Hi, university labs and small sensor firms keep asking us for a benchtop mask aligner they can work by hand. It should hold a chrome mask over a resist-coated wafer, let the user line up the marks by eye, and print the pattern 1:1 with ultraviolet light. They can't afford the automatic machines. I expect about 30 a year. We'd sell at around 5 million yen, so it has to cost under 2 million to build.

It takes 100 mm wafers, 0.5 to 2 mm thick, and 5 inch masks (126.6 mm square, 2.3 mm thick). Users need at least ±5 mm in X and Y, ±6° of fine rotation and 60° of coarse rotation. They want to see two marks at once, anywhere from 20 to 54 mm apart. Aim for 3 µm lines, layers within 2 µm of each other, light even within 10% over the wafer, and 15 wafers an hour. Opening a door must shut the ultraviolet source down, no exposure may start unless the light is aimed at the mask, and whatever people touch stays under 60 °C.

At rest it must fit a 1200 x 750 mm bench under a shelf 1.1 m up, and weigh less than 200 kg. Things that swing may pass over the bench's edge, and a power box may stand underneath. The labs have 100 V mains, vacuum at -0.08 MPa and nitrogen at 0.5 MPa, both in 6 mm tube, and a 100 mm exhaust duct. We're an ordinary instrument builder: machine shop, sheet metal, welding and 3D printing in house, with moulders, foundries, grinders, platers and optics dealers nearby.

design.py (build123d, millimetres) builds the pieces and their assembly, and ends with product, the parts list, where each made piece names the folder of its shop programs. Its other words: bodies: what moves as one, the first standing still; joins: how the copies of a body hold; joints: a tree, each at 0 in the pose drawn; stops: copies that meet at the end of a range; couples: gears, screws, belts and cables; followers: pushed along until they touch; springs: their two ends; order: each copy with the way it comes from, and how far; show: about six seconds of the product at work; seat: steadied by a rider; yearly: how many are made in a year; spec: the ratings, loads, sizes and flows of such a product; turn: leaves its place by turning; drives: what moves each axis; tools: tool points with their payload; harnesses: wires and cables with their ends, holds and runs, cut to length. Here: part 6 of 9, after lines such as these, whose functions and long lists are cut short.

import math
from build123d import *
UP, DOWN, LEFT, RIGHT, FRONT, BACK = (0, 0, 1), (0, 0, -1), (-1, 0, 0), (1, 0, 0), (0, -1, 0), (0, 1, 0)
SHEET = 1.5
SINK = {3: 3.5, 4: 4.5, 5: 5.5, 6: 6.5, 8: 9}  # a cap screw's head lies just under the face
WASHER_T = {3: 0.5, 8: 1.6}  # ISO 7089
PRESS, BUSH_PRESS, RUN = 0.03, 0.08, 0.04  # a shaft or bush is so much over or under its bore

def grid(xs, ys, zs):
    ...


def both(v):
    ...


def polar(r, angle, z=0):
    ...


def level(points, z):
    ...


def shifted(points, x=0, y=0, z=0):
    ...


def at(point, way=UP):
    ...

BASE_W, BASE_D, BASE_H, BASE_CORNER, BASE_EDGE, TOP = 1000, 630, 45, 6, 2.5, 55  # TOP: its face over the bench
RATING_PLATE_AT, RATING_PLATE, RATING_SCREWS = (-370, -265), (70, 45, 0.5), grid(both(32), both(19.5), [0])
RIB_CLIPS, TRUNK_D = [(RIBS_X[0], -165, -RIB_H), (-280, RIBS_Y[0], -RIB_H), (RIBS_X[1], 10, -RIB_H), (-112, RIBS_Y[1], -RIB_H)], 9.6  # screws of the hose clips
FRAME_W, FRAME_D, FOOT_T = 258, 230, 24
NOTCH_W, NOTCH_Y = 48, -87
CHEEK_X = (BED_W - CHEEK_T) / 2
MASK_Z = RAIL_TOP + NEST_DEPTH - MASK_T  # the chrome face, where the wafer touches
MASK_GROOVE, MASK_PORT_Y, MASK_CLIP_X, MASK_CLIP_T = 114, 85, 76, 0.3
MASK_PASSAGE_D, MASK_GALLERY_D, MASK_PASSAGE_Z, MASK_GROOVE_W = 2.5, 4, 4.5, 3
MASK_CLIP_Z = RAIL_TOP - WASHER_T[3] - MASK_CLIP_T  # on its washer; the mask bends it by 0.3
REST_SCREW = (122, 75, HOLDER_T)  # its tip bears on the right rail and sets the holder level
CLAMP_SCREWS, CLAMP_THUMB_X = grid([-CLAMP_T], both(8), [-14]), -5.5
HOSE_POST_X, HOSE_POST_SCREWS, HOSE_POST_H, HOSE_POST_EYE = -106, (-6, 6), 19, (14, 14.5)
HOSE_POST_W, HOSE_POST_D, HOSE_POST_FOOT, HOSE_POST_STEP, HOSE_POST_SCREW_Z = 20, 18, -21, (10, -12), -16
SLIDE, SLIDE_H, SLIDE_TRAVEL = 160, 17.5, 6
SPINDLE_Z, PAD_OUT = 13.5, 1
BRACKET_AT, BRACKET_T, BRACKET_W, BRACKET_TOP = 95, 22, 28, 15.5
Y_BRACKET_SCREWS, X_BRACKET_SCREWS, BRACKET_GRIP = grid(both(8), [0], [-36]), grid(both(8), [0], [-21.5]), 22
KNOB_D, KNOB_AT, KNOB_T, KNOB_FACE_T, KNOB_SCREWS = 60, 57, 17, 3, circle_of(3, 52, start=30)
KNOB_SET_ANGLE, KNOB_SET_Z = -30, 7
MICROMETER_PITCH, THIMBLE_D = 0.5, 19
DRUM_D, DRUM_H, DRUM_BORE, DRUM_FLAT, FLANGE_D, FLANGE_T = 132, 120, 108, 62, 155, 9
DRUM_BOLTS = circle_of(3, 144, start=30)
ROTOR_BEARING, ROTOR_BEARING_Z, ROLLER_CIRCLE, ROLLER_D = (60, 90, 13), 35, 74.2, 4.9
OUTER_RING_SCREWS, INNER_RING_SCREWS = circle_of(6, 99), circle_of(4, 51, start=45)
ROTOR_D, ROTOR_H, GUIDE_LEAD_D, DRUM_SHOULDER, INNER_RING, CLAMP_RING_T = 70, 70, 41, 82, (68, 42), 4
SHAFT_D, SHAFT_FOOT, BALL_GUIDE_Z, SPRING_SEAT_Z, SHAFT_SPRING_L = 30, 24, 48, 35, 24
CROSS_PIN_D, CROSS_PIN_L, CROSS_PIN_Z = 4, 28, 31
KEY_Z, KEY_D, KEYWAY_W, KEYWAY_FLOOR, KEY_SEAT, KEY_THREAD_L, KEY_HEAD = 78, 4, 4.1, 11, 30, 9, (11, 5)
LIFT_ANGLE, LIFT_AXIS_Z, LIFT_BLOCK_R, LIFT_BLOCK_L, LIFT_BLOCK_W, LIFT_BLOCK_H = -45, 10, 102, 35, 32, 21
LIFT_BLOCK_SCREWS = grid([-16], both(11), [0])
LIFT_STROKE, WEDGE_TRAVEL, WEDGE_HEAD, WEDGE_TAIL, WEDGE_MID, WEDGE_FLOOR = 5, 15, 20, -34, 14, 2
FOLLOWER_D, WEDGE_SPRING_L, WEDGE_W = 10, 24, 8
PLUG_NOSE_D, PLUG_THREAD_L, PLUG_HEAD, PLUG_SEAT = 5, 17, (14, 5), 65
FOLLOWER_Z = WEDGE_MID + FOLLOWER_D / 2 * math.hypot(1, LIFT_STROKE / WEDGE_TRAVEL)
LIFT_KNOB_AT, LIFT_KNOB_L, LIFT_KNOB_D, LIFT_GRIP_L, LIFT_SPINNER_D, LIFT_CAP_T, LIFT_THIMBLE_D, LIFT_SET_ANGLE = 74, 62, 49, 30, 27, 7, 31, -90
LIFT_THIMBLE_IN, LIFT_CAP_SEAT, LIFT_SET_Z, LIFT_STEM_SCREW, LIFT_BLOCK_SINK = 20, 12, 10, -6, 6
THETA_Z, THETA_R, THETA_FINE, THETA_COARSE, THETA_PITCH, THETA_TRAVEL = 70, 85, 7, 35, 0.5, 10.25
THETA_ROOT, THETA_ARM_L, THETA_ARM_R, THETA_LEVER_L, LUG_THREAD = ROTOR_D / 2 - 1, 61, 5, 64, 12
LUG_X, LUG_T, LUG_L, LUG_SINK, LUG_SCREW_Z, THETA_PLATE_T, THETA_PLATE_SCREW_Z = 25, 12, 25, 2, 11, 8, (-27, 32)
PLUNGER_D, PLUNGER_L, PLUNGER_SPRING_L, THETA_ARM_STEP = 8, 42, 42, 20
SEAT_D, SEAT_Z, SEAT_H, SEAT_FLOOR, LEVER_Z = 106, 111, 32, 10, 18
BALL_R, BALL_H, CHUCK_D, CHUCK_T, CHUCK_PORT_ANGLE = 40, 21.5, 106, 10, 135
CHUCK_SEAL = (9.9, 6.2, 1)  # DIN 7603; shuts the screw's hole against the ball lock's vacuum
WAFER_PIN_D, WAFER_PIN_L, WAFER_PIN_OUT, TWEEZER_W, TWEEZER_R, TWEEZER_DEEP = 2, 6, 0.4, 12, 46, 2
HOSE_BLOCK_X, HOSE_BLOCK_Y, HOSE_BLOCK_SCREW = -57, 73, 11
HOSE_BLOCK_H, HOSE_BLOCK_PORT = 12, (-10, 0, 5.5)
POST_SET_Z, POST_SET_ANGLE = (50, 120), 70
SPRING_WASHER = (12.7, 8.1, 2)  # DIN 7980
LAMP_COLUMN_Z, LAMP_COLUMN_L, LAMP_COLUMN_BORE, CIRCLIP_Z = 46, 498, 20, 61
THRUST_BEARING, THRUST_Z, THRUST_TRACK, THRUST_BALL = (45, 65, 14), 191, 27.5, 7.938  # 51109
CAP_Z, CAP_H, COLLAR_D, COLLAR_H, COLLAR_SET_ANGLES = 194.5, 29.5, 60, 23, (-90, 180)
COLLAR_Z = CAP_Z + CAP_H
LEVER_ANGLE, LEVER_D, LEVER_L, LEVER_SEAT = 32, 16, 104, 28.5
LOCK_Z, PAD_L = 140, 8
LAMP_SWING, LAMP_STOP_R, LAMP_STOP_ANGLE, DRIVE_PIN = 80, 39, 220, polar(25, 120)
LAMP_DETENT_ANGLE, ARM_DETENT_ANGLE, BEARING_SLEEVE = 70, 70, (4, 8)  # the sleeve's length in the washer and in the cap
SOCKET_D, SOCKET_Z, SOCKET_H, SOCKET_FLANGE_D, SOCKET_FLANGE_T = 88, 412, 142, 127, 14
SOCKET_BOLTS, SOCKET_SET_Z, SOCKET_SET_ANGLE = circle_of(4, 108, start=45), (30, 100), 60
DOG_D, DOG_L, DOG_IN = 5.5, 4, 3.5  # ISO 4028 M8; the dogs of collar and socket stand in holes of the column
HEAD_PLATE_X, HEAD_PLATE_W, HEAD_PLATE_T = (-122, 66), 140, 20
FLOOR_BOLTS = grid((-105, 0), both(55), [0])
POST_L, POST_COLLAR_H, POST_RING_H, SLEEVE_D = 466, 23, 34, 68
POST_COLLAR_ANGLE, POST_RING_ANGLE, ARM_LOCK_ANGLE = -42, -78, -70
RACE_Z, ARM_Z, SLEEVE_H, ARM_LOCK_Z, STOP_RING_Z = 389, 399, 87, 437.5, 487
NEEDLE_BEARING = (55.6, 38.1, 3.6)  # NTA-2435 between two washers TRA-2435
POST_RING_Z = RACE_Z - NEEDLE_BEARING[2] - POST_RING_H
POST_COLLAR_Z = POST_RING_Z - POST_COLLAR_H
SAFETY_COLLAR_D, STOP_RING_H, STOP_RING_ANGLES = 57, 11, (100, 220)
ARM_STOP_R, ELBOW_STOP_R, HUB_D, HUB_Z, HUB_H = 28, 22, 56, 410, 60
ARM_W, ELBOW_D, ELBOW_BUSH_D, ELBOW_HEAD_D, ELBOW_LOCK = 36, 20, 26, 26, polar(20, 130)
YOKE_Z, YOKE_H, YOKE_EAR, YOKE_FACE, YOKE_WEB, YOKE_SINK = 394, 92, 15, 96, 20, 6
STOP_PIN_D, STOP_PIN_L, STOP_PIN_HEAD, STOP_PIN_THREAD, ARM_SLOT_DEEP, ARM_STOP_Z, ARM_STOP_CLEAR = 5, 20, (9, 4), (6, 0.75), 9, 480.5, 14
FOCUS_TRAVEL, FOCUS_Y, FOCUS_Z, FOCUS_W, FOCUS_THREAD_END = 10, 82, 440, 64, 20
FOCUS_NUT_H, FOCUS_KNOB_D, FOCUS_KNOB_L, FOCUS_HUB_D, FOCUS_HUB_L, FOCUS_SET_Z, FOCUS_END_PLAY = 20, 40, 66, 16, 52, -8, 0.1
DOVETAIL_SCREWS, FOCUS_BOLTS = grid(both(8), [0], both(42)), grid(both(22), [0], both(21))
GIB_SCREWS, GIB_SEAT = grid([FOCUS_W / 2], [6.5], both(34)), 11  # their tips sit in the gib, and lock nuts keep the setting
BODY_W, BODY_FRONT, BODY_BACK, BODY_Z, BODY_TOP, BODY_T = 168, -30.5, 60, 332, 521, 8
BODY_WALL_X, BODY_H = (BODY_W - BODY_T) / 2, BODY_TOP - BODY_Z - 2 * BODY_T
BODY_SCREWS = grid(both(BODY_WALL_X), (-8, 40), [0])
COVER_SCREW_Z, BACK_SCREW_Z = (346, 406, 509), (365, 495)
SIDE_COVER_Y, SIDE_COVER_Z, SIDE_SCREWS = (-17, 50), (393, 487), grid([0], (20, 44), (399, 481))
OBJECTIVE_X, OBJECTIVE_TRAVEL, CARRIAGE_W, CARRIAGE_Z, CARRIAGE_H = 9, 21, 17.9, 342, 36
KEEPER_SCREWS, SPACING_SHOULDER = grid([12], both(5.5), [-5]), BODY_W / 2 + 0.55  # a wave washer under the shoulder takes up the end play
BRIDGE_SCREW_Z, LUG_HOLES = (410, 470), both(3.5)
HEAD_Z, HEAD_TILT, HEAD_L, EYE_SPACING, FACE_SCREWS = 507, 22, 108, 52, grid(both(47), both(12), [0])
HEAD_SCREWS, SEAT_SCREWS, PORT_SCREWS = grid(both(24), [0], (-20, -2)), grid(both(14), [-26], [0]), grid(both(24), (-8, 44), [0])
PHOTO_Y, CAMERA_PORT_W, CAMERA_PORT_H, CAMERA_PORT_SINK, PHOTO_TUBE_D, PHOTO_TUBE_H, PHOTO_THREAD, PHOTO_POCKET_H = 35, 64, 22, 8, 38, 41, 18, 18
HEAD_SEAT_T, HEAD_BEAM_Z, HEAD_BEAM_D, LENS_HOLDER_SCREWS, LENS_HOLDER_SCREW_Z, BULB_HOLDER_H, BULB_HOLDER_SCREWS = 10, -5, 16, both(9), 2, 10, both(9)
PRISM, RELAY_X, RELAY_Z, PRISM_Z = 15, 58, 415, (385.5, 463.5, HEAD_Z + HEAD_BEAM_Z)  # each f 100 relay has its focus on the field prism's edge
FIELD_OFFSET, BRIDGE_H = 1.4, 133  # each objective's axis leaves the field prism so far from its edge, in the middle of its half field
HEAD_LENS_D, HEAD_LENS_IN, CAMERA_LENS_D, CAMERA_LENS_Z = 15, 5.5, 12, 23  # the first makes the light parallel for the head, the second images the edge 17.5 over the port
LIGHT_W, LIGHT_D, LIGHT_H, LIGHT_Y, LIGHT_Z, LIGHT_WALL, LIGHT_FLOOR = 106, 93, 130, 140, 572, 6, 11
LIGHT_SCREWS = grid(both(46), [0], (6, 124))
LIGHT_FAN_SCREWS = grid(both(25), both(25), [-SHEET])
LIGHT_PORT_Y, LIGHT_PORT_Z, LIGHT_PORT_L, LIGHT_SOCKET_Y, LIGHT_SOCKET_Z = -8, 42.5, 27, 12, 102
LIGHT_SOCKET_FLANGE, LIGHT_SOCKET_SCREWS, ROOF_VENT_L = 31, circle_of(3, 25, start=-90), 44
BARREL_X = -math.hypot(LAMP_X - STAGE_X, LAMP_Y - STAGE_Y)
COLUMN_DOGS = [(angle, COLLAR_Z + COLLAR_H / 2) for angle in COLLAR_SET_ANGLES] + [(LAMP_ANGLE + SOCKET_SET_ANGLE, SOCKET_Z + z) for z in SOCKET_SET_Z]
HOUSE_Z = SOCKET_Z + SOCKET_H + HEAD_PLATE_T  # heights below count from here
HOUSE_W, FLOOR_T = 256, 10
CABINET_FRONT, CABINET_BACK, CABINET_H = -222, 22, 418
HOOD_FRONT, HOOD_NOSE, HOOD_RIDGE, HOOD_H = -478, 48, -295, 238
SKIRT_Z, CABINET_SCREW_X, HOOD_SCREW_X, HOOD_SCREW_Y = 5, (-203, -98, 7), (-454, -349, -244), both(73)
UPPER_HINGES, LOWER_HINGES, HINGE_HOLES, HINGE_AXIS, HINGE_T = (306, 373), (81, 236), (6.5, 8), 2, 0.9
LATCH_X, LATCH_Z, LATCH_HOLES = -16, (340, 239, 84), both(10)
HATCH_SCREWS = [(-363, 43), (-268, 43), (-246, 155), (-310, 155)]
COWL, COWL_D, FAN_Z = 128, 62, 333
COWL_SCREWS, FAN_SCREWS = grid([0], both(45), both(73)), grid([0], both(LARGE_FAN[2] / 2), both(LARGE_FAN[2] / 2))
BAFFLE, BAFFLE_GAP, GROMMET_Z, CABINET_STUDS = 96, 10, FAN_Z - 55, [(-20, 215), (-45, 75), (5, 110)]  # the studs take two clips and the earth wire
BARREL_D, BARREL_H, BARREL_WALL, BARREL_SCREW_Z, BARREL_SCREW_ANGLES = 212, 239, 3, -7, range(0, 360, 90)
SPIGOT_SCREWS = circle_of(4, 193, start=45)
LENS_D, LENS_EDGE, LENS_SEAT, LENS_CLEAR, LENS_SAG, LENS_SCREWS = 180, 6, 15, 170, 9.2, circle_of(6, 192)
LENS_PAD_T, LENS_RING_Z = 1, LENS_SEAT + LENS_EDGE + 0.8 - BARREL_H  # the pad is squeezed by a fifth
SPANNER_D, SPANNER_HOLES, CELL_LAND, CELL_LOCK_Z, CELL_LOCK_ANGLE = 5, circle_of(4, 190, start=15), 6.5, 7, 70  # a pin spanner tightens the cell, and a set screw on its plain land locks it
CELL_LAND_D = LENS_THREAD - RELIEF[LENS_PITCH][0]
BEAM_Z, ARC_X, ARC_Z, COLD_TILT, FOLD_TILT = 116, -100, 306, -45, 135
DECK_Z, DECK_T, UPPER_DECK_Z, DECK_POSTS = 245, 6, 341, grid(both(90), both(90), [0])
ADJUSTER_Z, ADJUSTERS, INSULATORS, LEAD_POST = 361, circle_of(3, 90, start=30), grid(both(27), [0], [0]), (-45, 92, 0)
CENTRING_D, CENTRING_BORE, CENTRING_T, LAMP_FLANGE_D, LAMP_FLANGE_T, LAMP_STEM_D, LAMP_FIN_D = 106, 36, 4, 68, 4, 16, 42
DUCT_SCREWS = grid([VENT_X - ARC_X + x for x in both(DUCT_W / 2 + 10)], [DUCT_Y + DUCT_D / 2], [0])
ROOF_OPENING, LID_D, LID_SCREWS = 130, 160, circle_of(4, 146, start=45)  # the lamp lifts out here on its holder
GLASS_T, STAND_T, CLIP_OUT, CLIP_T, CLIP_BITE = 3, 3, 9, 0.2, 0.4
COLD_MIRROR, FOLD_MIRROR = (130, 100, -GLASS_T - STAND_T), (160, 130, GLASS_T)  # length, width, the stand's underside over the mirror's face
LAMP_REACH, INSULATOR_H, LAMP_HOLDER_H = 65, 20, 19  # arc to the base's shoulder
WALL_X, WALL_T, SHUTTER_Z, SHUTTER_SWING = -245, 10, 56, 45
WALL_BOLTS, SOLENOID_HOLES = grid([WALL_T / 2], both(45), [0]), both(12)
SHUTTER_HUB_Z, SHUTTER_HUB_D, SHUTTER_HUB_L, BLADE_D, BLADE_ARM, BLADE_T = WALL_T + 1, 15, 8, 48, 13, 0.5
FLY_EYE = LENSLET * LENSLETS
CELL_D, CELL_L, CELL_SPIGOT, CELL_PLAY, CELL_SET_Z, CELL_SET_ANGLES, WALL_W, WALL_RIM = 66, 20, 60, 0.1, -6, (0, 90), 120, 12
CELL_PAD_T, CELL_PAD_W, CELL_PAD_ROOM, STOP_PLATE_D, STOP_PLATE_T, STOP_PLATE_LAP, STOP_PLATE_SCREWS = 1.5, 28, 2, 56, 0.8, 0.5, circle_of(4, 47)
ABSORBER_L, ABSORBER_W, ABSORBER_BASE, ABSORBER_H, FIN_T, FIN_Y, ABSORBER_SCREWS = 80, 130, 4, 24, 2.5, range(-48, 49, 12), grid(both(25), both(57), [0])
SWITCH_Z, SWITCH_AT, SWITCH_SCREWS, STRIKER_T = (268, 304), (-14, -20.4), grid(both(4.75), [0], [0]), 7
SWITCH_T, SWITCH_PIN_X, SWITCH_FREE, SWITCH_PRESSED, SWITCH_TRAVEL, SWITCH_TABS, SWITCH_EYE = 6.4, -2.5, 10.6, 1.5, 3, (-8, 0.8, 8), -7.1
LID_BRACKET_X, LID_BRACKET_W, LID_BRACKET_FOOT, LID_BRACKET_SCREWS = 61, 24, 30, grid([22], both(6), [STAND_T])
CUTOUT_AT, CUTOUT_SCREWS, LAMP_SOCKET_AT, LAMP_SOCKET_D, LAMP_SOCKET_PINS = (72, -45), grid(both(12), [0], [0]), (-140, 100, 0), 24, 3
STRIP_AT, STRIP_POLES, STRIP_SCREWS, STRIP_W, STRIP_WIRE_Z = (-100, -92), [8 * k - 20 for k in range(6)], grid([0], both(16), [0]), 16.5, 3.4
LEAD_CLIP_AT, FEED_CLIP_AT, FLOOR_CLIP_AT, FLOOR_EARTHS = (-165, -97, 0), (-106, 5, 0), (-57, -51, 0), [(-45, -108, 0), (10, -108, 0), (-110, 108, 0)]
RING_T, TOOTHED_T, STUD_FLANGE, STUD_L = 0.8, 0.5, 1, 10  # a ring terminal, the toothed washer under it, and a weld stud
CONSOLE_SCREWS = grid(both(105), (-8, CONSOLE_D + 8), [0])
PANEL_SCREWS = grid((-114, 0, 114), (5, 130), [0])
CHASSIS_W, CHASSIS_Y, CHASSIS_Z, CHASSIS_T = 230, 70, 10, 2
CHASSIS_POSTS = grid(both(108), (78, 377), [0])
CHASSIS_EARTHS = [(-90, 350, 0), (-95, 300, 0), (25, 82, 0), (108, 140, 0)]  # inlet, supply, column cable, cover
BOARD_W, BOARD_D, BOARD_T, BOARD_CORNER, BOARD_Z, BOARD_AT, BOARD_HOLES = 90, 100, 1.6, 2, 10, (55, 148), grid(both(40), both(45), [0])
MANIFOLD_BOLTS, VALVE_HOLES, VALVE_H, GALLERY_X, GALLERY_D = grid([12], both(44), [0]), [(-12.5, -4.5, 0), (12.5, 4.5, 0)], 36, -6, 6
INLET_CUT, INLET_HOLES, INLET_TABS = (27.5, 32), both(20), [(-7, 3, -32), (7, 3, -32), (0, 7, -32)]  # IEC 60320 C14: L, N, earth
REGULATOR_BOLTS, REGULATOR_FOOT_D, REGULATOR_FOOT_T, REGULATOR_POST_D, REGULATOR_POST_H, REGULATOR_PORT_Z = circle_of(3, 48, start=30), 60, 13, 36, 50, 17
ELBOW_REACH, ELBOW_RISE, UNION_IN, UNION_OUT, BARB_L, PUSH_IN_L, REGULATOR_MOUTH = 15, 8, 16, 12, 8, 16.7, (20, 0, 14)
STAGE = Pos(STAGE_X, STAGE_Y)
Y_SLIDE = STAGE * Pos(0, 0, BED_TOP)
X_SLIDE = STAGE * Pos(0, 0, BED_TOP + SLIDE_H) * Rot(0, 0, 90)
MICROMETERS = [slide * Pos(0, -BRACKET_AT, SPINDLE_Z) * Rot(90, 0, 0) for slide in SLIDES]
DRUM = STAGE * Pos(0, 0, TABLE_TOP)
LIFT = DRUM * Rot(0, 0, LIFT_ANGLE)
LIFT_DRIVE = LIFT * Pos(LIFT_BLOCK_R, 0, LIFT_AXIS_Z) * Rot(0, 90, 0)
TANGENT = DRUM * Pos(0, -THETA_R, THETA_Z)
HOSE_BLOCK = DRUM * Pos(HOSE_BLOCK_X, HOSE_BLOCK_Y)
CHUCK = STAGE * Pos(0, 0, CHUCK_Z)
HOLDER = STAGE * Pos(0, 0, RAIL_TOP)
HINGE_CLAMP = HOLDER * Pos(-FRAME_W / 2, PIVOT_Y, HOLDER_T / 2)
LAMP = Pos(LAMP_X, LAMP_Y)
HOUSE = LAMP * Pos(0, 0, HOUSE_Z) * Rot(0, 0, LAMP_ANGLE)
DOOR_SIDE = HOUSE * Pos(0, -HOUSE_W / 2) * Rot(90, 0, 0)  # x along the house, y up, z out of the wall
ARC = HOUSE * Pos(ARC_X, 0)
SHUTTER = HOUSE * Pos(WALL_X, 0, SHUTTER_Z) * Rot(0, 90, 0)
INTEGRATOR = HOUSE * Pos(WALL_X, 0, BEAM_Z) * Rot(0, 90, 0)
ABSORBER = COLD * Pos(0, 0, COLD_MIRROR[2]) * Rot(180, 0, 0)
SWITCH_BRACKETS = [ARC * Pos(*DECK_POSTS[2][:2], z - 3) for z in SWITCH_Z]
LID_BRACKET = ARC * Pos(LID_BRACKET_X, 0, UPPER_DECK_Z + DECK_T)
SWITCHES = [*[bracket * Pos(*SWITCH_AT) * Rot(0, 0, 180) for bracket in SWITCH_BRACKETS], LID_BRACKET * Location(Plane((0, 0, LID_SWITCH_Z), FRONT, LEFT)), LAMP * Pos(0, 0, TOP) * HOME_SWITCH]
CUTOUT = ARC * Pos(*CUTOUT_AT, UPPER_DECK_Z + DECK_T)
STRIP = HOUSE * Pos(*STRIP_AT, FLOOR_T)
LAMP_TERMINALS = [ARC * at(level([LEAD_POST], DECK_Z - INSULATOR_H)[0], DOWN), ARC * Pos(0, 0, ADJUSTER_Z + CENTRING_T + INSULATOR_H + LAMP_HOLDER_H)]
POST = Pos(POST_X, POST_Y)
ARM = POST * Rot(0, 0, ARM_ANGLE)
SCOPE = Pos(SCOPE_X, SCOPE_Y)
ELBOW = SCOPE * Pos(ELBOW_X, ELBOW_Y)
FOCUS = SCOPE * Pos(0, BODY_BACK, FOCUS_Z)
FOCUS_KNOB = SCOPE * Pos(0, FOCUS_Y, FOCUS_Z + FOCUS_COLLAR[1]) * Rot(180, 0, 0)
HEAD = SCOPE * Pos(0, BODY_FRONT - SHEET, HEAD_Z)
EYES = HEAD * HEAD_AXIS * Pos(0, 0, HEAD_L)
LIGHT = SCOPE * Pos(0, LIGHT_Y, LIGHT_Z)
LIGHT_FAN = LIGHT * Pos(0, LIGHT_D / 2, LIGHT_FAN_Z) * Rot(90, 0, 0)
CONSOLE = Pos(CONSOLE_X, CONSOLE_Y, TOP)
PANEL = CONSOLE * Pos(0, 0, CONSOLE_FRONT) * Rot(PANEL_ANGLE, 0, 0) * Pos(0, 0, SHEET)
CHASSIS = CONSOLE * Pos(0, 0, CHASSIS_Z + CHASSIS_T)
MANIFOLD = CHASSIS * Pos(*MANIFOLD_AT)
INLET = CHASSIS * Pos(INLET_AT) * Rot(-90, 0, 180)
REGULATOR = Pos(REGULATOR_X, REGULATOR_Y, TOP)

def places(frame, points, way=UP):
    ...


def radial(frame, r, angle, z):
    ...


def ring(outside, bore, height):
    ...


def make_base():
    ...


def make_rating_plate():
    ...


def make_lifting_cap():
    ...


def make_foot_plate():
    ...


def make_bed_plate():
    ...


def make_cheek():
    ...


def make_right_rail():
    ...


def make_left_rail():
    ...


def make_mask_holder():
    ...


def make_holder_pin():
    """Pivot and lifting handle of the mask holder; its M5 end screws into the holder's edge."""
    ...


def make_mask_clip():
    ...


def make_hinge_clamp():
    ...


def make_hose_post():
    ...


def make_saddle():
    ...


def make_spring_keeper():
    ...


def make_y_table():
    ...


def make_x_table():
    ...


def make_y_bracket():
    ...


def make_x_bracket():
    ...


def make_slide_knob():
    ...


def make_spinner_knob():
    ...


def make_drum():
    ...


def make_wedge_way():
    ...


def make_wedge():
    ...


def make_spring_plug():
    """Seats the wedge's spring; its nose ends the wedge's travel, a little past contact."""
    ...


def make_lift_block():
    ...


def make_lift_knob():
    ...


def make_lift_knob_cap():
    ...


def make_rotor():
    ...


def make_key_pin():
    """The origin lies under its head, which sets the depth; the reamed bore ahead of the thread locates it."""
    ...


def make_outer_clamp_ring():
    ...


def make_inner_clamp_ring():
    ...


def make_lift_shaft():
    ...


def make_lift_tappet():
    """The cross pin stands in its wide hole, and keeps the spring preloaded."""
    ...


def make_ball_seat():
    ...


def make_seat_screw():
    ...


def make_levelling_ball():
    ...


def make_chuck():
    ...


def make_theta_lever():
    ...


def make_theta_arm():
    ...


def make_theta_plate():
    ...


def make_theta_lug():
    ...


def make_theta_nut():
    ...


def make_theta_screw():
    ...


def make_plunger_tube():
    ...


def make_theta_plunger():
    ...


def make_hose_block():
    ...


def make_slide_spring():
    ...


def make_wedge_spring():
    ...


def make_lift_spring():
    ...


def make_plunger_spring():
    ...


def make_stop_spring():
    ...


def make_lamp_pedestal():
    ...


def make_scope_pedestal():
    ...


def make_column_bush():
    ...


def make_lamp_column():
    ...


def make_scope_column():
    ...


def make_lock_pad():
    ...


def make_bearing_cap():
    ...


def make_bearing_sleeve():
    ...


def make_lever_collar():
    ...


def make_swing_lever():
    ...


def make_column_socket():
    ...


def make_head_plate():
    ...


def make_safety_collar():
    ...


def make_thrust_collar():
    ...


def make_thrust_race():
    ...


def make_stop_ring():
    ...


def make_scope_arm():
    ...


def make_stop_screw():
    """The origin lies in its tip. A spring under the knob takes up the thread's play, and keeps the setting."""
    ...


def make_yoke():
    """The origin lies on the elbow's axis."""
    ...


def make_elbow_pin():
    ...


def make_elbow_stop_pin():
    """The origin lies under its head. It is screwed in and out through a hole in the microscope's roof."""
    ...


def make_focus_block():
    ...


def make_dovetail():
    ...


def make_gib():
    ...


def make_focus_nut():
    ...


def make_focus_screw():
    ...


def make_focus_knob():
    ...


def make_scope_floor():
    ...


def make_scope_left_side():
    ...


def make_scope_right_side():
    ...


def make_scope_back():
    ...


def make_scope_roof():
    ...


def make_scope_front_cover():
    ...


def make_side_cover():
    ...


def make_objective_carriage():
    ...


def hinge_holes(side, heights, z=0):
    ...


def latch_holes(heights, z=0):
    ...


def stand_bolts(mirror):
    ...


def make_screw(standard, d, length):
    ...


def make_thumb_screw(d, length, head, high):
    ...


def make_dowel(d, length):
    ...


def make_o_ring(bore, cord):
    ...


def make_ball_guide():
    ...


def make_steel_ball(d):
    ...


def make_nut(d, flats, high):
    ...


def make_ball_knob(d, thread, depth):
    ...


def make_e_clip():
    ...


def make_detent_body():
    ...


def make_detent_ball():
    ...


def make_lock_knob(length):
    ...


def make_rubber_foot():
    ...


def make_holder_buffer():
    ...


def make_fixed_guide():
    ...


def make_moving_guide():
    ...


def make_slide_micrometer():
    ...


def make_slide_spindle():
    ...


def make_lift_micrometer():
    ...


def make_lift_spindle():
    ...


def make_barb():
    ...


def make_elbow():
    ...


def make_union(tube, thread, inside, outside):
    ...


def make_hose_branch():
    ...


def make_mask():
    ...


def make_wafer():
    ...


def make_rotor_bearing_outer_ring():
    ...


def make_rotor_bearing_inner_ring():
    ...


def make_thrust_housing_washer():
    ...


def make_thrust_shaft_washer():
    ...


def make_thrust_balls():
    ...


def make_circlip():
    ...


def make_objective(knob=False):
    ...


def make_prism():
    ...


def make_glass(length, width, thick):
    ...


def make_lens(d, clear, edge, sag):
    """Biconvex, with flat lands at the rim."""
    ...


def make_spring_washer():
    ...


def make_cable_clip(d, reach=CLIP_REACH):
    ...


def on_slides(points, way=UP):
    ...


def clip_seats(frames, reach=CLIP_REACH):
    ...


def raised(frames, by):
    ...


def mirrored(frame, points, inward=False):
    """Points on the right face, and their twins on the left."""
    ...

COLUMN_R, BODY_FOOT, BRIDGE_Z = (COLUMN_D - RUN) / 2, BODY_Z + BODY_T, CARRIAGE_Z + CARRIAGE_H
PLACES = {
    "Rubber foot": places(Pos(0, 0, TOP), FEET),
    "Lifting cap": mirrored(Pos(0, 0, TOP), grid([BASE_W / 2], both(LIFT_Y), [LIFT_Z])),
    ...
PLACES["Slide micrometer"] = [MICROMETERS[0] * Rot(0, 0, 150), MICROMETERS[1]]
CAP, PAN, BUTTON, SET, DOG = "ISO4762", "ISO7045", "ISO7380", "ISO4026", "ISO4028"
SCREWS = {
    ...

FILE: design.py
    "Bracket screw": (CAP, 4, 30, places(Y_SLIDE, shifted(Y_BRACKET_SCREWS, 0, NOTCH_Y - BRACKET_GRIP, SPINDLE_Z), FRONT) + places(X_SLIDE, shifted(X_BRACKET_SCREWS, 0, -SLIDE / 2 - BRACKET_GRIP, SPINDLE_Z), FRONT)),
    "Micrometer screw": (SET, 4, 8, on_slides([(0, -BRACKET_AT - BRACKET_T / 2, SPINDLE_Z + 14)]) + [LIFT * at((LIFT_BLOCK_R + LIFT_STEM_SCREW, 15, LIFT_AXIS_Z), BACK)]
                         + [radial(m, THIMBLE_D / 2 + 8, KNOB_SET_ANGLE, KNOB_AT + KNOB_SET_Z) for m in MICROMETERS] + [radial(LIFT_DRIVE, LIFT_THIMBLE_D / 2 + 8, LIFT_SET_ANGLE, LIFT_KNOB_AT + LIFT_SET_Z)]),
    "Spinner screw": (PAN, 2.5, 8, [p for m in MICROMETERS for p in places(m, level(KNOB_SCREWS, KNOB_AT + KNOB_T + KNOB_FACE_T))]),
    "Drum bolt": (CAP, 5, 16, places(DRUM, level(DRUM_BOLTS, FLANGE_T))),
    "Lift block screw": (CAP, 4, 20, places(LIFT, shifted(LIFT_BLOCK_SCREWS, LIFT_BLOCK_R, 0, LIFT_BLOCK_H - LIFT_BLOCK_SINK))),
    "Clamp ring screw": (CAP, 3, 10, places(DRUM, level(OUTER_RING_SCREWS, ROTOR_BEARING_Z + ROTOR_BEARING[2] + CLAMP_RING_T))
                         + places(HOUSE, shifted(LENS_SCREWS, BARREL_X, 0, LENS_RING_Z + CLAMP_RING_T))
                         + places(DRUM, level(INNER_RING_SCREWS, ROTOR_BEARING_Z - CLAMP_RING_T), DOWN)),
    "Theta plate screw": (BUTTON, 4, 14, places(DRUM, grid([0], [-DRUM_FLAT - THETA_PLATE_T], [THETA_Z + z for z in THETA_PLATE_SCREW_Z]), FRONT)),
    "Lug screw": (CAP, 4, 30, places(DRUM, grid(both(LUG_X), [LUG_SINK - DRUM_FLAT - THETA_PLATE_T - LUG_L], [THETA_Z + z for z in both(LUG_SCREW_Z)]), FRONT)),
    "Hose block screw": (CAP, 4, 18, [HOSE_BLOCK * Pos(HOSE_BLOCK_SCREW, 0, HOSE_BLOCK_H)]),
    "Chuck screw": (CAP, 6, 16, raised(PLACES["Chuck seal"], CHUCK_SEAL[2])),
    "Passage plug": (SET, 5, 5, [HOLDER * at((0, FRAME_D / 2, MASK_PASSAGE_Z), BACK)]),
    "Rest screw": (SET, 4, 16, places(HOLDER, level([REST_SCREW], 16))),
    "Mask clip screw": (BUTTON, 3, 6, places(STAGE, grid(both(MASK_CLIP_X), [0], [MASK_CLIP_Z]), DOWN)),
    "Hinge clamp screw": (CAP, 3, 18, places(HINGE_CLAMP, CLAMP_SCREWS, LEFT)),
    "Hose post screw": (CAP, 3, 25, places(HOLDER, grid([HOSE_POST_X + x for x in HOSE_POST_SCREWS], [FRAME_D / 2 + HOSE_POST_D], [HOSE_POST_SCREW_Z]), BACK)),
    "Pedestal bolt": (CAP, 8, 35, raised(PLACES["Spring washer"], SPRING_WASHER[2])),
    "Lever collar screw": (DOG, 8, 16, [radial(LAMP, COLUMN_R - DOG_IN + 16, *dog) for dog in COLUMN_DOGS[:2]]),
    "Socket set screw": (DOG, 8, 25, [radial(LAMP, COLUMN_R - DOG_IN + 25, *dog) for dog in COLUMN_DOGS[2:]]),
    "Head plate bolt": (CAP, 8, 25, places(HOUSE, level(SOCKET_BOLTS, -SINK[8])) + places(HOUSE, level(FLOOR_BOLTS, FLOOR_T))),
    "Column set screw": (SET, 8, 12, [radial(POST, COLUMN_R + 12, POST_SET_ANGLE, TOP + z) for z in POST_SET_Z]),
    "Safety collar screw": (SET, 8, 10, [radial(POST, COLUMN_R + 10, POST_COLLAR_ANGLE, (POST_COLLAR_Z + POST_RING_Z) / 2)]),
    "Thrust collar screw": (SET, 8, 16, [radial(POST, COLUMN_R + 16, POST_RING_ANGLE, POST_RING_Z + POST_RING_H / 2)]),
    "Stop ring screw": (SET, 6, 16, [radial(ARM, COLUMN_R + 16, a, STOP_RING_Z + STOP_RING_H / 2) for a in STOP_RING_ANGLES]),
    "Elbow set screw": (SET, 6, 16, [radial(ELBOW, 26 - RUN / 2, 90, YOKE_Z + YOKE_EAR / 2)]),
    "Focus bolt": (CAP, 5, 25, places(SCOPE, shifted(FOCUS_BOLTS, 0, YOKE_FACE + YOKE_WEB - YOKE_SINK, FOCUS_Z), BACK)),
    "Gib screw": (SET, 4, 16, places(FOCUS, shifted(GIB_SCREWS, 16 - GIB_SEAT), RIGHT)),
    "Focus knob screw": (SET, 4, 5, [radial(FOCUS_KNOB, FOCUS_HUB_D / 2, 0, FOCUS_SET_Z)]),
    "Dovetail screw": (CAP, 5, 18, places(FOCUS, shifted(DOVETAIL_SCREWS, y=-BODY_T), FRONT)),
    "Body screw": (CAP, 3, 12, places(SCOPE, grid(both(BODY_WALL_X), [BODY_BACK - SINK[3]], BACK_SCREW_Z), BACK)
                   + mirrored(SCOPE, grid([BODY_W / 2 - SINK[3]], [(PRISM + BODY_T) / 2], BRIDGE_SCREW_Z))
                   + places(SCOPE, level(BODY_SCREWS, BODY_Z + SINK[3]), DOWN)
                   + places(SCOPE, level(BODY_SCREWS, BODY_TOP - SINK[3]))
                   + places(SCOPE, level(SEAT_SCREWS, BODY_TOP - SINK[3]))),
    "Optics screw": (CAP, 3, 14, places(SCOPE, grid([x + dx for x in both(RELAY_X) for dx in LENS_HOLDER_SCREWS], [PRISM / 2 + BODY_T], [RELAY_Z + LENS_HOLDER_SCREW_Z]), BACK)
                     + places(SCOPE, grid([(PRISM + BODY_T) / 2], [PRISM / 2 + BODY_T], [PRISM_Z[2] + z for z in LUG_HOLES]), BACK)),
    "Face screw": (CAP, 2, 10, places(EYES, level(FACE_SCREWS, -2.5))),
    "Keeper screw": (PAN, 2.5, 10, [p for keeper in PLACES["Screw keeper"] for p in places(keeper, KEEPER_SCREWS, DOWN)]),
    "Cover screw": (PAN, 3, 6, places(SCOPE, grid(both(BODY_WALL_X), [BODY_FRONT - SHEET], COVER_SCREW_Z), FRONT) + mirrored(SCOPE, shifted(SIDE_SCREWS, BODY_W / 2 + SHEET))),
    "Head screw": (CAP, 4, 16, places(HEAD, shifted(HEAD_SCREWS, y=HEAD_SEAT_T), BACK)),
    "Camera port screw": (CAP, 3, 20, places(SCOPE, level(PORT_SCREWS, BODY_TOP + CAMERA_PORT_H - CAMERA_PORT_SINK))),
    "Illuminator screw": (PAN, 3, 8, [p for side in both(1) for p in places(LIGHT, shifted(LIGHT_SCREWS, y=side * (LIGHT_D / 2 + SHEET)), (0, side, 0))]),
    "Bulb holder screw": (PAN, 3, 16, places(LIGHT, grid([0], [LIGHT_PORT_Y + y for y in BULB_HOLDER_SCREWS], [LIGHT_FLOOR + BULB_HOLDER_H]))),
    "Light fan screw": (PAN, 4, 10, places(LIGHT_FAN, LIGHT_FAN_SCREWS, DOWN)),
    "Lamp fan screw": (PAN, 4, 25, places(HOUSE, shifted(FAN_SCREWS, CABINET_BACK - 2 * SHEET - BAFFLE_GAP, 0, FAN_Z), LEFT)),
    "Floor screw": (CAP, 5, 16, places(HOUSE, shifted(SPIGOT_SCREWS, BARREL_X, 0, FLOOR_T - SINK[5])) + places(HOUSE, shifted(WALL_BOLTS, WALL_X, 0, SINK[5]), DOWN)),
    "Barrel screw": (PAN, 4, 12, [radial(HOUSE * Pos(BARREL_X, 0), BARREL_D / 2, a, BARREL_SCREW_Z) for a in BARREL_SCREW_ANGLES]),
    "Cell lock screw": (SET, 3, 4, [radial(HOUSE * Pos(BARREL_X, 0), CELL_LAND_D / 2 + 4, CELL_LOCK_ANGLE, CELL_LOCK_Z - BARREL_H)]),
    "Integrator screw": (SET, 4, 10, [HOUSE * Pos(WALL_X + WALL_T / 2, 0, BEAM_Z + (CELL_SPIGOT - CELL_PLAY) / 2 + 10)]),
    "Cell set screw": (SET, 4, 16, [radial(INTEGRATOR, FLY_EYE / 2 + CELL_PAD_T + 16, angle, CELL_SET_Z) for angle in CELL_SET_ANGLES]),
    "Stop plate screw": (PAN, 3, 6, [p for plate in PLACES["Stop plate"] for p in places(plate, level(STOP_PLATE_SCREWS, STOP_PLATE_T))]),

    "Absorber screw": (CAP, 3, 8, places(ABSORBER, level(ABSORBER_SCREWS, ABSORBER_BASE))),
    "Solenoid screw": (CAP, 3, 12, places(SHUTTER, grid([0], SOLENOID_HOLES, [WALL_T - SINK[3]]))),
    "Shutter set screw": (SET, 3, 5, [radial(SHUTTER, SHUTTER_HUB_D / 2, 90, SHUTTER_HUB_Z + SHUTTER_HUB_L / 2)]),
    "Stand screw": (CAP, 4, 10, places(HOUSE, shifted(stand_bolts(COLD_MIRROR), ARC_X, 0, FLOOR_T + STAND_T) + shifted(stand_bolts(FOLD_MIRROR), BARREL_X, 0, FLOOR_T + STAND_T))),
    "Glass clip screw": (CAP, 3, 5, [clip * Pos(0, 0, CLIP_T) for clip in PLACES["Glass clip"]]),
    "Deck screw": (CAP, 6, 16, places(ARC, level(DECK_POSTS, UPPER_DECK_Z + DECK_T))),
    "Insulator screw": (CAP, 4, 10, places(ARC, level(INSULATORS, ADJUSTER_Z), DOWN) + places(ARC, level(INSULATORS, ADJUSTER_Z + CENTRING_T + INSULATOR_H + LAMP_FLANGE_T))),
    "Lead post screw": (CAP, 4, 12, places(ARC, level([LEAD_POST], DECK_Z + DECK_T))),
    "Deck fitting screw": (PAN, 3, 8, places(ARC, level(DUCT_SCREWS, DECK_Z - SHEET), DOWN) + places(CUTOUT, level(CUTOUT_SCREWS, 0.7)) + places(LID_BRACKET, LID_BRACKET_SCREWS)),
    "Strip screw": (PAN, 2.5, 12, places(STRIP, level(STRIP_SCREWS, 6.4))),
    "Earth screw": (PAN, 4, 8, raised(PLACES["Toothed washer"][:len(CHASSIS_EARTHS + FLOOR_EARTHS)], TOOTHED_T + RING_T)),
    "Lamp terminal screw": (PAN, 4, 8, raised(LAMP_TERMINALS[:1], 2 * RING_T) + raised(LAMP_TERMINALS[1:], RING_T)),
    "Switch screw": (CAP, 2, 12, [p for switch in SWITCHES[:3] for p in places(switch, level(SWITCH_SCREWS, SWITCH_T))] + places(SWITCHES[3], SWITCH_SCREWS, DOWN)),
    "Switch bracket screw": (SET, 4, 6, [radial(bracket, 12, 90, -4) for bracket in SWITCH_BRACKETS]),
    "Skirt screw": (BUTTON, 5, 10, [p for side in both(1) for p in places(HOUSE, grid(CABINET_SCREW_X, [side * HOUSE_W / 2], [SKIRT_Z]), (0, side, 0))]
                    + [p for side in both(1) for p in places(HOUSE, grid(HOOD_SCREW_X, [side * HOUSE_W / 2], [SKIRT_Z]), (0, side, 0))] + places(HOUSE, grid([HOOD_FRONT], HOOD_SCREW_Y, [SKIRT_Z]), LEFT)),
    "House screw": (PAN, 3, 5, places(DOOR_SIDE, level(HATCH_SCREWS, 1)) + places(HOUSE, shifted(COWL_SCREWS, CABINET_BACK + SHEET, 0, FAN_Z), RIGHT) + places(ARC, level(LID_SCREWS, CABINET_H + SHEET))),
    "Leaf screw": (PAN, 2.5, 5, places(DOOR_SIDE, hinge_holes(-1, UPPER_HINGES + LOWER_HINGES, HINGE_T)) + places(DOOR_SIDE, hinge_holes(1, UPPER_HINGES + LOWER_HINGES, HINGE_T))),
    "Latch screw": (PAN, 2.5, 4, places(DOOR_SIDE, latch_holes(LATCH_Z, 1.5))),
    "Tongue screw": (PAN, 3, 6, places(DOOR_SIDE, grid([LATCH_X], LATCH_Z, [-2 * SHEET - 2]), DOWN)),
    "Console screw": (PAN, 4, 10, places(CONSOLE, level(CONSOLE_SCREWS, SHEET)) + places(MANIFOLD, level(MANIFOLD_BOLTS, -CHASSIS_T), DOWN)),
    "Panel screw": (PAN, 3, 5, places(PANEL, PANEL_SCREWS)),
    "Chassis screw": (PAN, 4, 8, places(CHASSIS, CHASSIS_POSTS) + clip_seats(PLACES["Mains clip"][:2])),
    "Supply screw": (PAN, 3, 4, raised(PLACES["Small washer"][2:], WASHER_T[3])),
    "Board screw": (PAN, 3, 6, places(CHASSIS, shifted(BOARD_HOLES, *BOARD_AT, BOARD_Z + BOARD_T)) + places(INLET, grid(INLET_HOLES, [0], [3]))),
    "Valve screw": (CAP, 2.5, 16, [p for valve in PLACES["Valve"] for p in places(valve, level(VALVE_HOLES, 11))]),
    "Socket flange screw": (PAN, 2.5, 6, [p for socket in PLACES["Round socket"] for p in places(socket, level(LIGHT_SOCKET_SCREWS, 2))]),
    "Regulator bolt": (CAP, 4, 20, places(REGULATOR, level(REGULATOR_BOLTS, REGULATOR_FOOT_T))),
}
PLACES.update({name: screw[3] for name, screw in SCREWS.items()})


def placed(name, piece=None):
    piece = piece or make_screw(*SCREWS[name][:3])
    return [place * piece for place in PLACES[name]]


if __name__ == "__main__":
    assembly = Compound(children=[
        Pos(0, 0, TOP) * make_base(),  # Base-1
        *placed("Rubber foot", make_rubber_foot()),  # Rubber foot
        *placed("Lifting cap", make_lifting_cap()),  # Lifting cap
        *placed("Supply union", make_union(6, 12, UNION_IN, 23)),  # Supply union
        *placed("Deck union", make_union(4, 10, UNION_IN, UNION_OUT)),  # Deck union
        *placed("Hose branch", make_hose_branch()),  # Hose branch
        Pos(*RATING_PLATE_AT, TOP) * make_rating_plate(),  # Rating plate-1
        *placed("Hose clip", make_cable_clip(TRUNK_D)),  # Hose clip
        *placed("Supply clip", make_cable_clip(6)),  # Supply clip
        *placed("Cheek clip", make_cable_clip(4)),  # Cheek clip
        *placed("Frame dowel", make_dowel(6, 16)),  # Frame dowel
        STAGE * Pos(0, 0, TOP) * make_foot_plate(),  # Foot plate-1
        STAGE * Pos(0, 0, TOP + FOOT_T) * make_bed_plate(),  # Bed plate-1
        *placed("Cheek", make_cheek()),  # Cheek
        HOLDER * Pos(-CHEEK_X, 0) * make_left_rail(),  # Left rail-1
        HOLDER * Pos(CHEEK_X, 0) * make_right_rail(),  # Right rail-1
        HOLDER * make_mask_holder(),  # Mask holder-1
        *placed("Holder pin", make_holder_pin()),  # Holder pin
        *placed("Holder buffer", make_holder_buffer()),  # Holder buffer
        *placed("Mask clip", make_mask_clip()),  # Mask clip
        *placed("Small washer", ring(7, 3.2, WASHER_T[3])),  # Small washer
        STAGE * Pos(0, 0, MASK_Z) * make_mask(),  # Mask-1
        CHUCK * Pos(0, 0, CHUCK_T) * make_wafer(),  # Wafer-1
        HINGE_CLAMP * make_hinge_clamp(),  # Hinge clamp-1
        HINGE_CLAMP * Pos(CLAMP_THUMB_X, 0, 13 - RUN / 2) * make_thumb_screw(4, 10, 10, 5),  # Hinge thumb screw-1
        HOLDER * Pos(HOSE_POST_X, FRAME_D / 2) * make_hose_post(),  # Hose post-1
        *placed("Saddle", make_saddle()),  # Saddle
        *placed("Fixed guide", make_fixed_guide()),  # Fixed guide
        *placed("Moving guide", make_moving_guide()),  # Moving guide
        Y_SLIDE * make_y_table(),  # Y table-1
        X_SLIDE * make_x_table(),  # X table-1
        *placed("Slide spring", make_slide_spring()),  # Slide spring
        *placed("Spring post", make_dowel(6, 14)),  # Spring post
        *placed("Spring keeper", make_spring_keeper()),  # Spring keeper
        *placed("Slide stop pin", make_dowel(6, 14)),  # Slide stop pin
        *placed("Anvil pin", make_dowel(4, 10)),  # Anvil pin
        Y_SLIDE * Pos(0, -BRACKET_AT, SPINDLE_Z) * make_y_bracket(),  # Y bracket-1
        X_SLIDE * Pos(0, -BRACKET_AT, SPINDLE_Z) * make_x_bracket(),  # X bracket-1
        *placed("Slide micrometer", make_slide_micrometer()),  # Slide micrometer
        *placed("Slide spindle", make_slide_spindle()),  # Slide spindle
        *placed("Slide knob", make_slide_knob()),  # Slide knob
        *placed("Spinner knob", make_spinner_knob()),  # Spinner knob
        DRUM * make_drum(),  # Drum-1
        LIFT * make_wedge_way(),  # Wedge way-1
        LIFT * make_wedge(),  # Wedge-1
        LIFT * at((WEDGE_TAIL, 0, LIFT_AXIS_Z), LEFT) * make_wedge_spring(),  # Wedge spring-1
        LIFT * at((WEDGE_TAIL - WEDGE_SPRING_L, 0, LIFT_AXIS_Z), LEFT) * make_spring_plug(),  # Spring plug-1
        LIFT * at((-PLUG_SEAT, 0, LIFT_AXIS_Z), LEFT) * make_nut(10, 13, 3),  # Plug lock nut-1
        LIFT * Pos(LIFT_BLOCK_R, 0) * make_lift_block(),  # Lift block-1
        LIFT_DRIVE * make_lift_micrometer(),  # Lift micrometer-1
        LIFT_DRIVE * make_lift_spindle(),  # Lift spindle-1
        LIFT_DRIVE * Pos(0, 0, LIFT_KNOB_AT) * make_lift_knob(),  # Lift knob-1
        LIFT_DRIVE * Pos(0, 0, LIFT_KNOB_AT + LIFT_KNOB_L) * make_lift_knob_cap(),  # Lift knob cap-1
        DRUM * Pos(0, 0, ROTOR_BEARING_Z) * make_rotor_bearing_outer_ring(),  # Rotor bearing outer ring-1
        DRUM * Pos(0, 0, ROTOR_BEARING_Z) * make_rotor_bearing_inner_ring(),  # Rotor bearing inner ring-1
        DRUM * Pos(0, 0, ROTOR_BEARING_Z + ROTOR_BEARING[2]) * make_outer_clamp_ring(),  # Outer clamp ring-1
        DRUM * Pos(0, 0, ROTOR_BEARING_Z - CLAMP_RING_T) * make_inner_clamp_ring(),  # Inner clamp ring-1
        DRUM * Pos(0, 0, ROTOR_BEARING_Z) * make_rotor(),  # Rotor-1
        DRUM * make_lift_shaft(),  # Lift shaft-1
        DRUM * make_lift_tappet(),  # Lift tappet-1
        *placed("Cross pin", make_dowel(CROSS_PIN_D, CROSS_PIN_L)),  # Cross pin
        DRUM * Pos(0, 0, SPRING_SEAT_Z) * make_lift_spring(),  # Lift spring-1
        DRUM * Pos(0, 0, FOLLOWER_Z) * make_steel_ball(FOLLOWER_D),  # Follower ball-1
        DRUM * at((0, KEY_SEAT, KEY_Z), BACK) * make_key_pin(),  # Key pin-1
        *placed("Ball guide", make_ball_guide()),  # Ball guide
        DRUM * Pos(0, 0, SEAT_Z + 5) * make_o_ring(17.5, 1.5),  # Seat seal-1
        DRUM * Pos(0, 0, SEAT_Z) * make_ball_seat(),  # Ball seat-1
        *placed("Wave washer", ring(28, 20.4, 1)),  # Wave washer
        DRUM * Pos(0, 0, SEAT_Z + SEAT_FLOOR + 1) * make_seat_screw(),  # Seat screw-1
        DRUM * at((0, 1 - SEAT_D / 2, SEAT_Z + LEVER_Z), FRONT) * make_theta_lever(),  # Theta lever-1
        DRUM * at((0, 1 - THETA_LEVER_L - SEAT_D / 2, SEAT_Z + LEVER_Z), FRONT) * make_ball_knob(14, 4, 8),  # Theta ball knob-1
        CHUCK * make_levelling_ball(),  # Levelling ball-1
        CHUCK * make_chuck(),  # Chuck-1
        *placed("Wafer pin", make_dowel(WAFER_PIN_D, WAFER_PIN_L)),  # Wafer pin
        DRUM * at((0, -THETA_ROOT, THETA_Z), FRONT) * make_theta_arm(),  # Theta arm-1
        DRUM * Pos(0, -DRUM_FLAT, THETA_Z) * make_theta_plate(),  # Theta plate-1
        *placed("Theta lug", make_theta_lug()),  # Theta lug
        TANGENT * at((-LUG_X - LUG_T / 2, 0, 0), LEFT) * make_theta_nut(),  # Theta nut-1
        TANGENT * at((-THETA_ARM_R, 0, 0), LEFT) * make_theta_screw(),  # Theta screw-1
        *placed("Retaining clip", make_e_clip()),  # Retaining clip
        TANGENT * at((LUG_X + LUG_T / 2, 0, 0), RIGHT) * make_plunger_tube(),  # Plunger tube-1
        TANGENT * at((THETA_ARM_R, 0, 0), RIGHT) * make_theta_plunger(),  # Theta plunger-1
        TANGENT * at((THETA_ARM_R + PLUNGER_L, 0, 0), RIGHT) * make_plunger_spring(),  # Plunger spring-1
        HOSE_BLOCK * make_hose_block(),  # Hose block-1
        *placed("Hose barb", make_barb()),  # Hose barb
        *placed("Hose elbow", make_elbow()),  # Hose elbow
        LAMP * Pos(0, 0, TOP) * make_lamp_pedestal(),  # Lamp pedestal-1
        POST * Pos(0, 0, TOP) * make_scope_pedestal(),  # Scope pedestal-1
        *placed("Pedestal washer", ring(16, 8.4, WASHER_T[8])),  # Pedestal washer
        *placed("Spring washer", make_spring_washer()),  # Spring washer
        *placed("Column bush", make_column_bush()),  # Column bush
        LAMP * Pos(0, 0, LAMP_COLUMN_Z) * make_lamp_column(),  # Lamp column-1
        LAMP * Pos(0, 0, CIRCLIP_Z + 0.05) * make_circlip(),  # Column circlip-1
        LAMP * Pos(0, 0, THRUST_Z) * make_thrust_housing_washer(),  # Thrust bearing housing washer-1
        LAMP * Pos(0, 0, THRUST_Z + THRUST_BEARING[2] / 2) * make_thrust_balls(),  # Thrust bearing balls-1
        LAMP * at((0, 0, THRUST_Z + THRUST_BEARING[2]), DOWN) * make_thrust_shaft_washer(),  # Thrust bearing shaft washer-1
        LAMP * Pos(0, 0, CAP_Z) * make_bearing_cap(),  # Bearing cap-1
        LAMP * Pos(0, 0, THRUST_Z + THRUST_BEARING[2] - BEARING_SLEEVE[0]) * make_bearing_sleeve(),  # Bearing sleeve-1
        *placed("Detent sleeve", make_detent_body()),  # Detent sleeve
        *placed("Detent ball", make_detent_ball()),  # Detent ball
        LAMP * Pos(polar(LAMP_STOP_R, LAMP_STOP_ANGLE, CAP_Z - 6)) * make_dowel(6, 16),  # Lamp stop pin-1
        LAMP * Pos(DRIVE_PIN) * Pos(0, 0, COLLAR_Z - 8) * make_dowel(5, 16),  # Drive pin-1
        LAMP * Pos(0, 0, COLLAR_Z) * make_lever_collar(),  # Lever collar-1
        radial(LAMP, LEVER_SEAT, LEVER_ANGLE, COLLAR_Z + COLLAR_H / 2) * make_swing_lever(),  # Swing lever-1
        radial(LAMP, LEVER_SEAT + LEVER_L, LEVER_ANGLE, COLLAR_Z + COLLAR_H / 2) * make_ball_knob(30, 8, 16),  # Lever ball knob-1
        *placed("Lock pad", make_lock_pad()),  # Lock pad
        radial(LAMP, COLUMN_R + PAD_L + 30, 0, LOCK_Z) * make_lock_knob(30),  # Lamp lock knob-1
        radial(POST, COLUMN_R + PAD_L + 16, ARM_LOCK_ANGLE, ARM_LOCK_Z) * make_lock_knob(16),  # Arm lock knob-1
        HOUSE * Pos(0, 0, SOCKET_Z - HOUSE_Z) * make_column_socket(),  # Column socket-1
        HOUSE * Pos(0, 0, -HEAD_PLATE_T) * make_head_plate(),  # Head plate-1
        POST * Pos(0, 0, TOP) * make_scope_column(),  # Scope column-1
        POST * Pos(0, 0, POST_COLLAR_Z) * make_safety_collar(),  # Safety collar-1
        POST * Pos(0, 0, POST_RING_Z) * make_thrust_collar(),  # Thrust collar-1
        POST * Pos(0, 0, POST_RING_Z + POST_RING_H) * ring(*NEEDLE_BEARING),  # Needle thrust bearing-1
        POST * Pos(0, 0, RACE_Z) * make_thrust_race(),  # Thrust race-1
        ARM * Pos(0, 0, ARM_Z) * make_scope_arm(),  # Scope arm-1
        ARM * Pos(0, 0, STOP_RING_Z) * make_stop_ring(),  # Stop ring-1
        *placed("Arm stop pin", make_dowel(STOP_PIN_D, STOP_PIN_L)),  # Arm stop pin
        *placed("Stop screw", make_stop_screw()),  # Stop screw
        *placed("Stop spring", make_stop_spring()),  # Stop spring
        *placed("Elbow bush", ring(ELBOW_BUSH_D, ELBOW_D, 25)),  # Elbow bush
        ELBOW * Pos(0, 0, HUB_Z + HUB_H) * ring(36, 20.2, 1),  # Elbow washer-1
        ELBOW * Pos(0, 0, YOKE_Z) * make_yoke(),  # Yoke-1
        ELBOW * Pos(0, 0, YOKE_Z) * make_elbow_pin(),  # Elbow pin-1
        ELBOW * Pos(ELBOW_LOCK) * at((0, 0, HUB_Z - 20), DOWN) * make_lock_knob(20),  # Elbow lock knob-1
        ELBOW * Pos(0, ELBOW_STOP_R, YOKE_Z + YOKE_H) * make_elbow_stop_pin(),  # Elbow stop pin-1
        FOCUS * make_focus_block(),  # Focus block-1
        FOCUS * make_dovetail(),  # Dovetail-1
        FOCUS * make_gib(),  # Gib-1
        *placed("Adjuster nut", make_nut(4, 7, 3.2)),  # Adjuster nut
        FOCUS * make_focus_nut(),  # Focus nut-1
        SCOPE * Pos(0, FOCUS_Y, FOCUS_Z) * make_focus_screw(),  # Focus screw-1
        SCOPE * Pos(0, FOCUS_Y, YOKE_Z + YOKE_H) * ring(20, 10.2, 1.5),  # Focus washer-1
        FOCUS_KNOB * make_focus_knob(),  # Focus knob-1
        SCOPE * Pos(0, 0, BODY_Z) * make_scope_floor(),  # Scope floor-1
        SCOPE * Pos(-BODY_WALL_X, 0, BODY_FOOT) * make_scope_left_side(),  # Scope left side-1
        SCOPE * Pos(BODY_WALL_X, 0, BODY_FOOT) * make_scope_right_side(),  # Scope right side-1
        SCOPE * Pos(0, BODY_BACK, BODY_FOOT) * make_scope_back(),  # Scope back-1
        SCOPE * Pos(0, 0, BODY_TOP - BODY_T) * make_scope_roof(),  # Scope roof-1
        SCOPE * Pos(0, BODY_FRONT, BODY_FOOT) * Rot(90, 0, 0) * make_scope_front_cover(),  # Scope front cover-1
        *placed("Side cover", make_side_cover()),  # Side cover
        *placed("Guide rod", make_dowel(6 - RUN, 2 * BODY_WALL_X)),  # Guide rod
        *placed("Objective carriage", make_objective_carriage()),  # Objective carriage
        SCOPE * Pos(-OBJECTIVE_X, 0, CARRIAGE_Z) * make_objective(),  # Left objective-1
        SCOPE * Pos(OBJECTIVE_X, 0, CARRIAGE_Z) * make_objective(knob=True),  # Right objective-1
        *placed("Beam splitter", make_glass(10, 10, 10)),  # Beam splitter
        *placed("Carriage prism", make_prism()),  # Carriage prism
        *placed("Relay prism", make_prism()),  # Relay prism
        SCOPE * Pos(0, 0, PRISM_Z[1] + FIELD_OFFSET - PRISM / math.sqrt(2)) * Rot(0, -135, 0) * make_prism(),  # Field prism-1
        SCOPE * Pos(0, 0, PRISM_Z[2] + PRISM / 2) * make_glass(PRISM, PRISM, PRISM),  # Port splitter-1
        HEAD * at((0, HEAD_LENS_IN, HEAD_BEAM_Z), FRONT) * make_lens(HEAD_LENS_D, HEAD_LENS_D - 2, 3, 0.5),  # Head lens-1
        SCOPE * Pos(0, PHOTO_Y, BODY_TOP + CAMERA_LENS_Z) * make_lens(CAMERA_LENS_D, CAMERA_LENS_D - 2, 3, 0.7),  # Camera lens-1
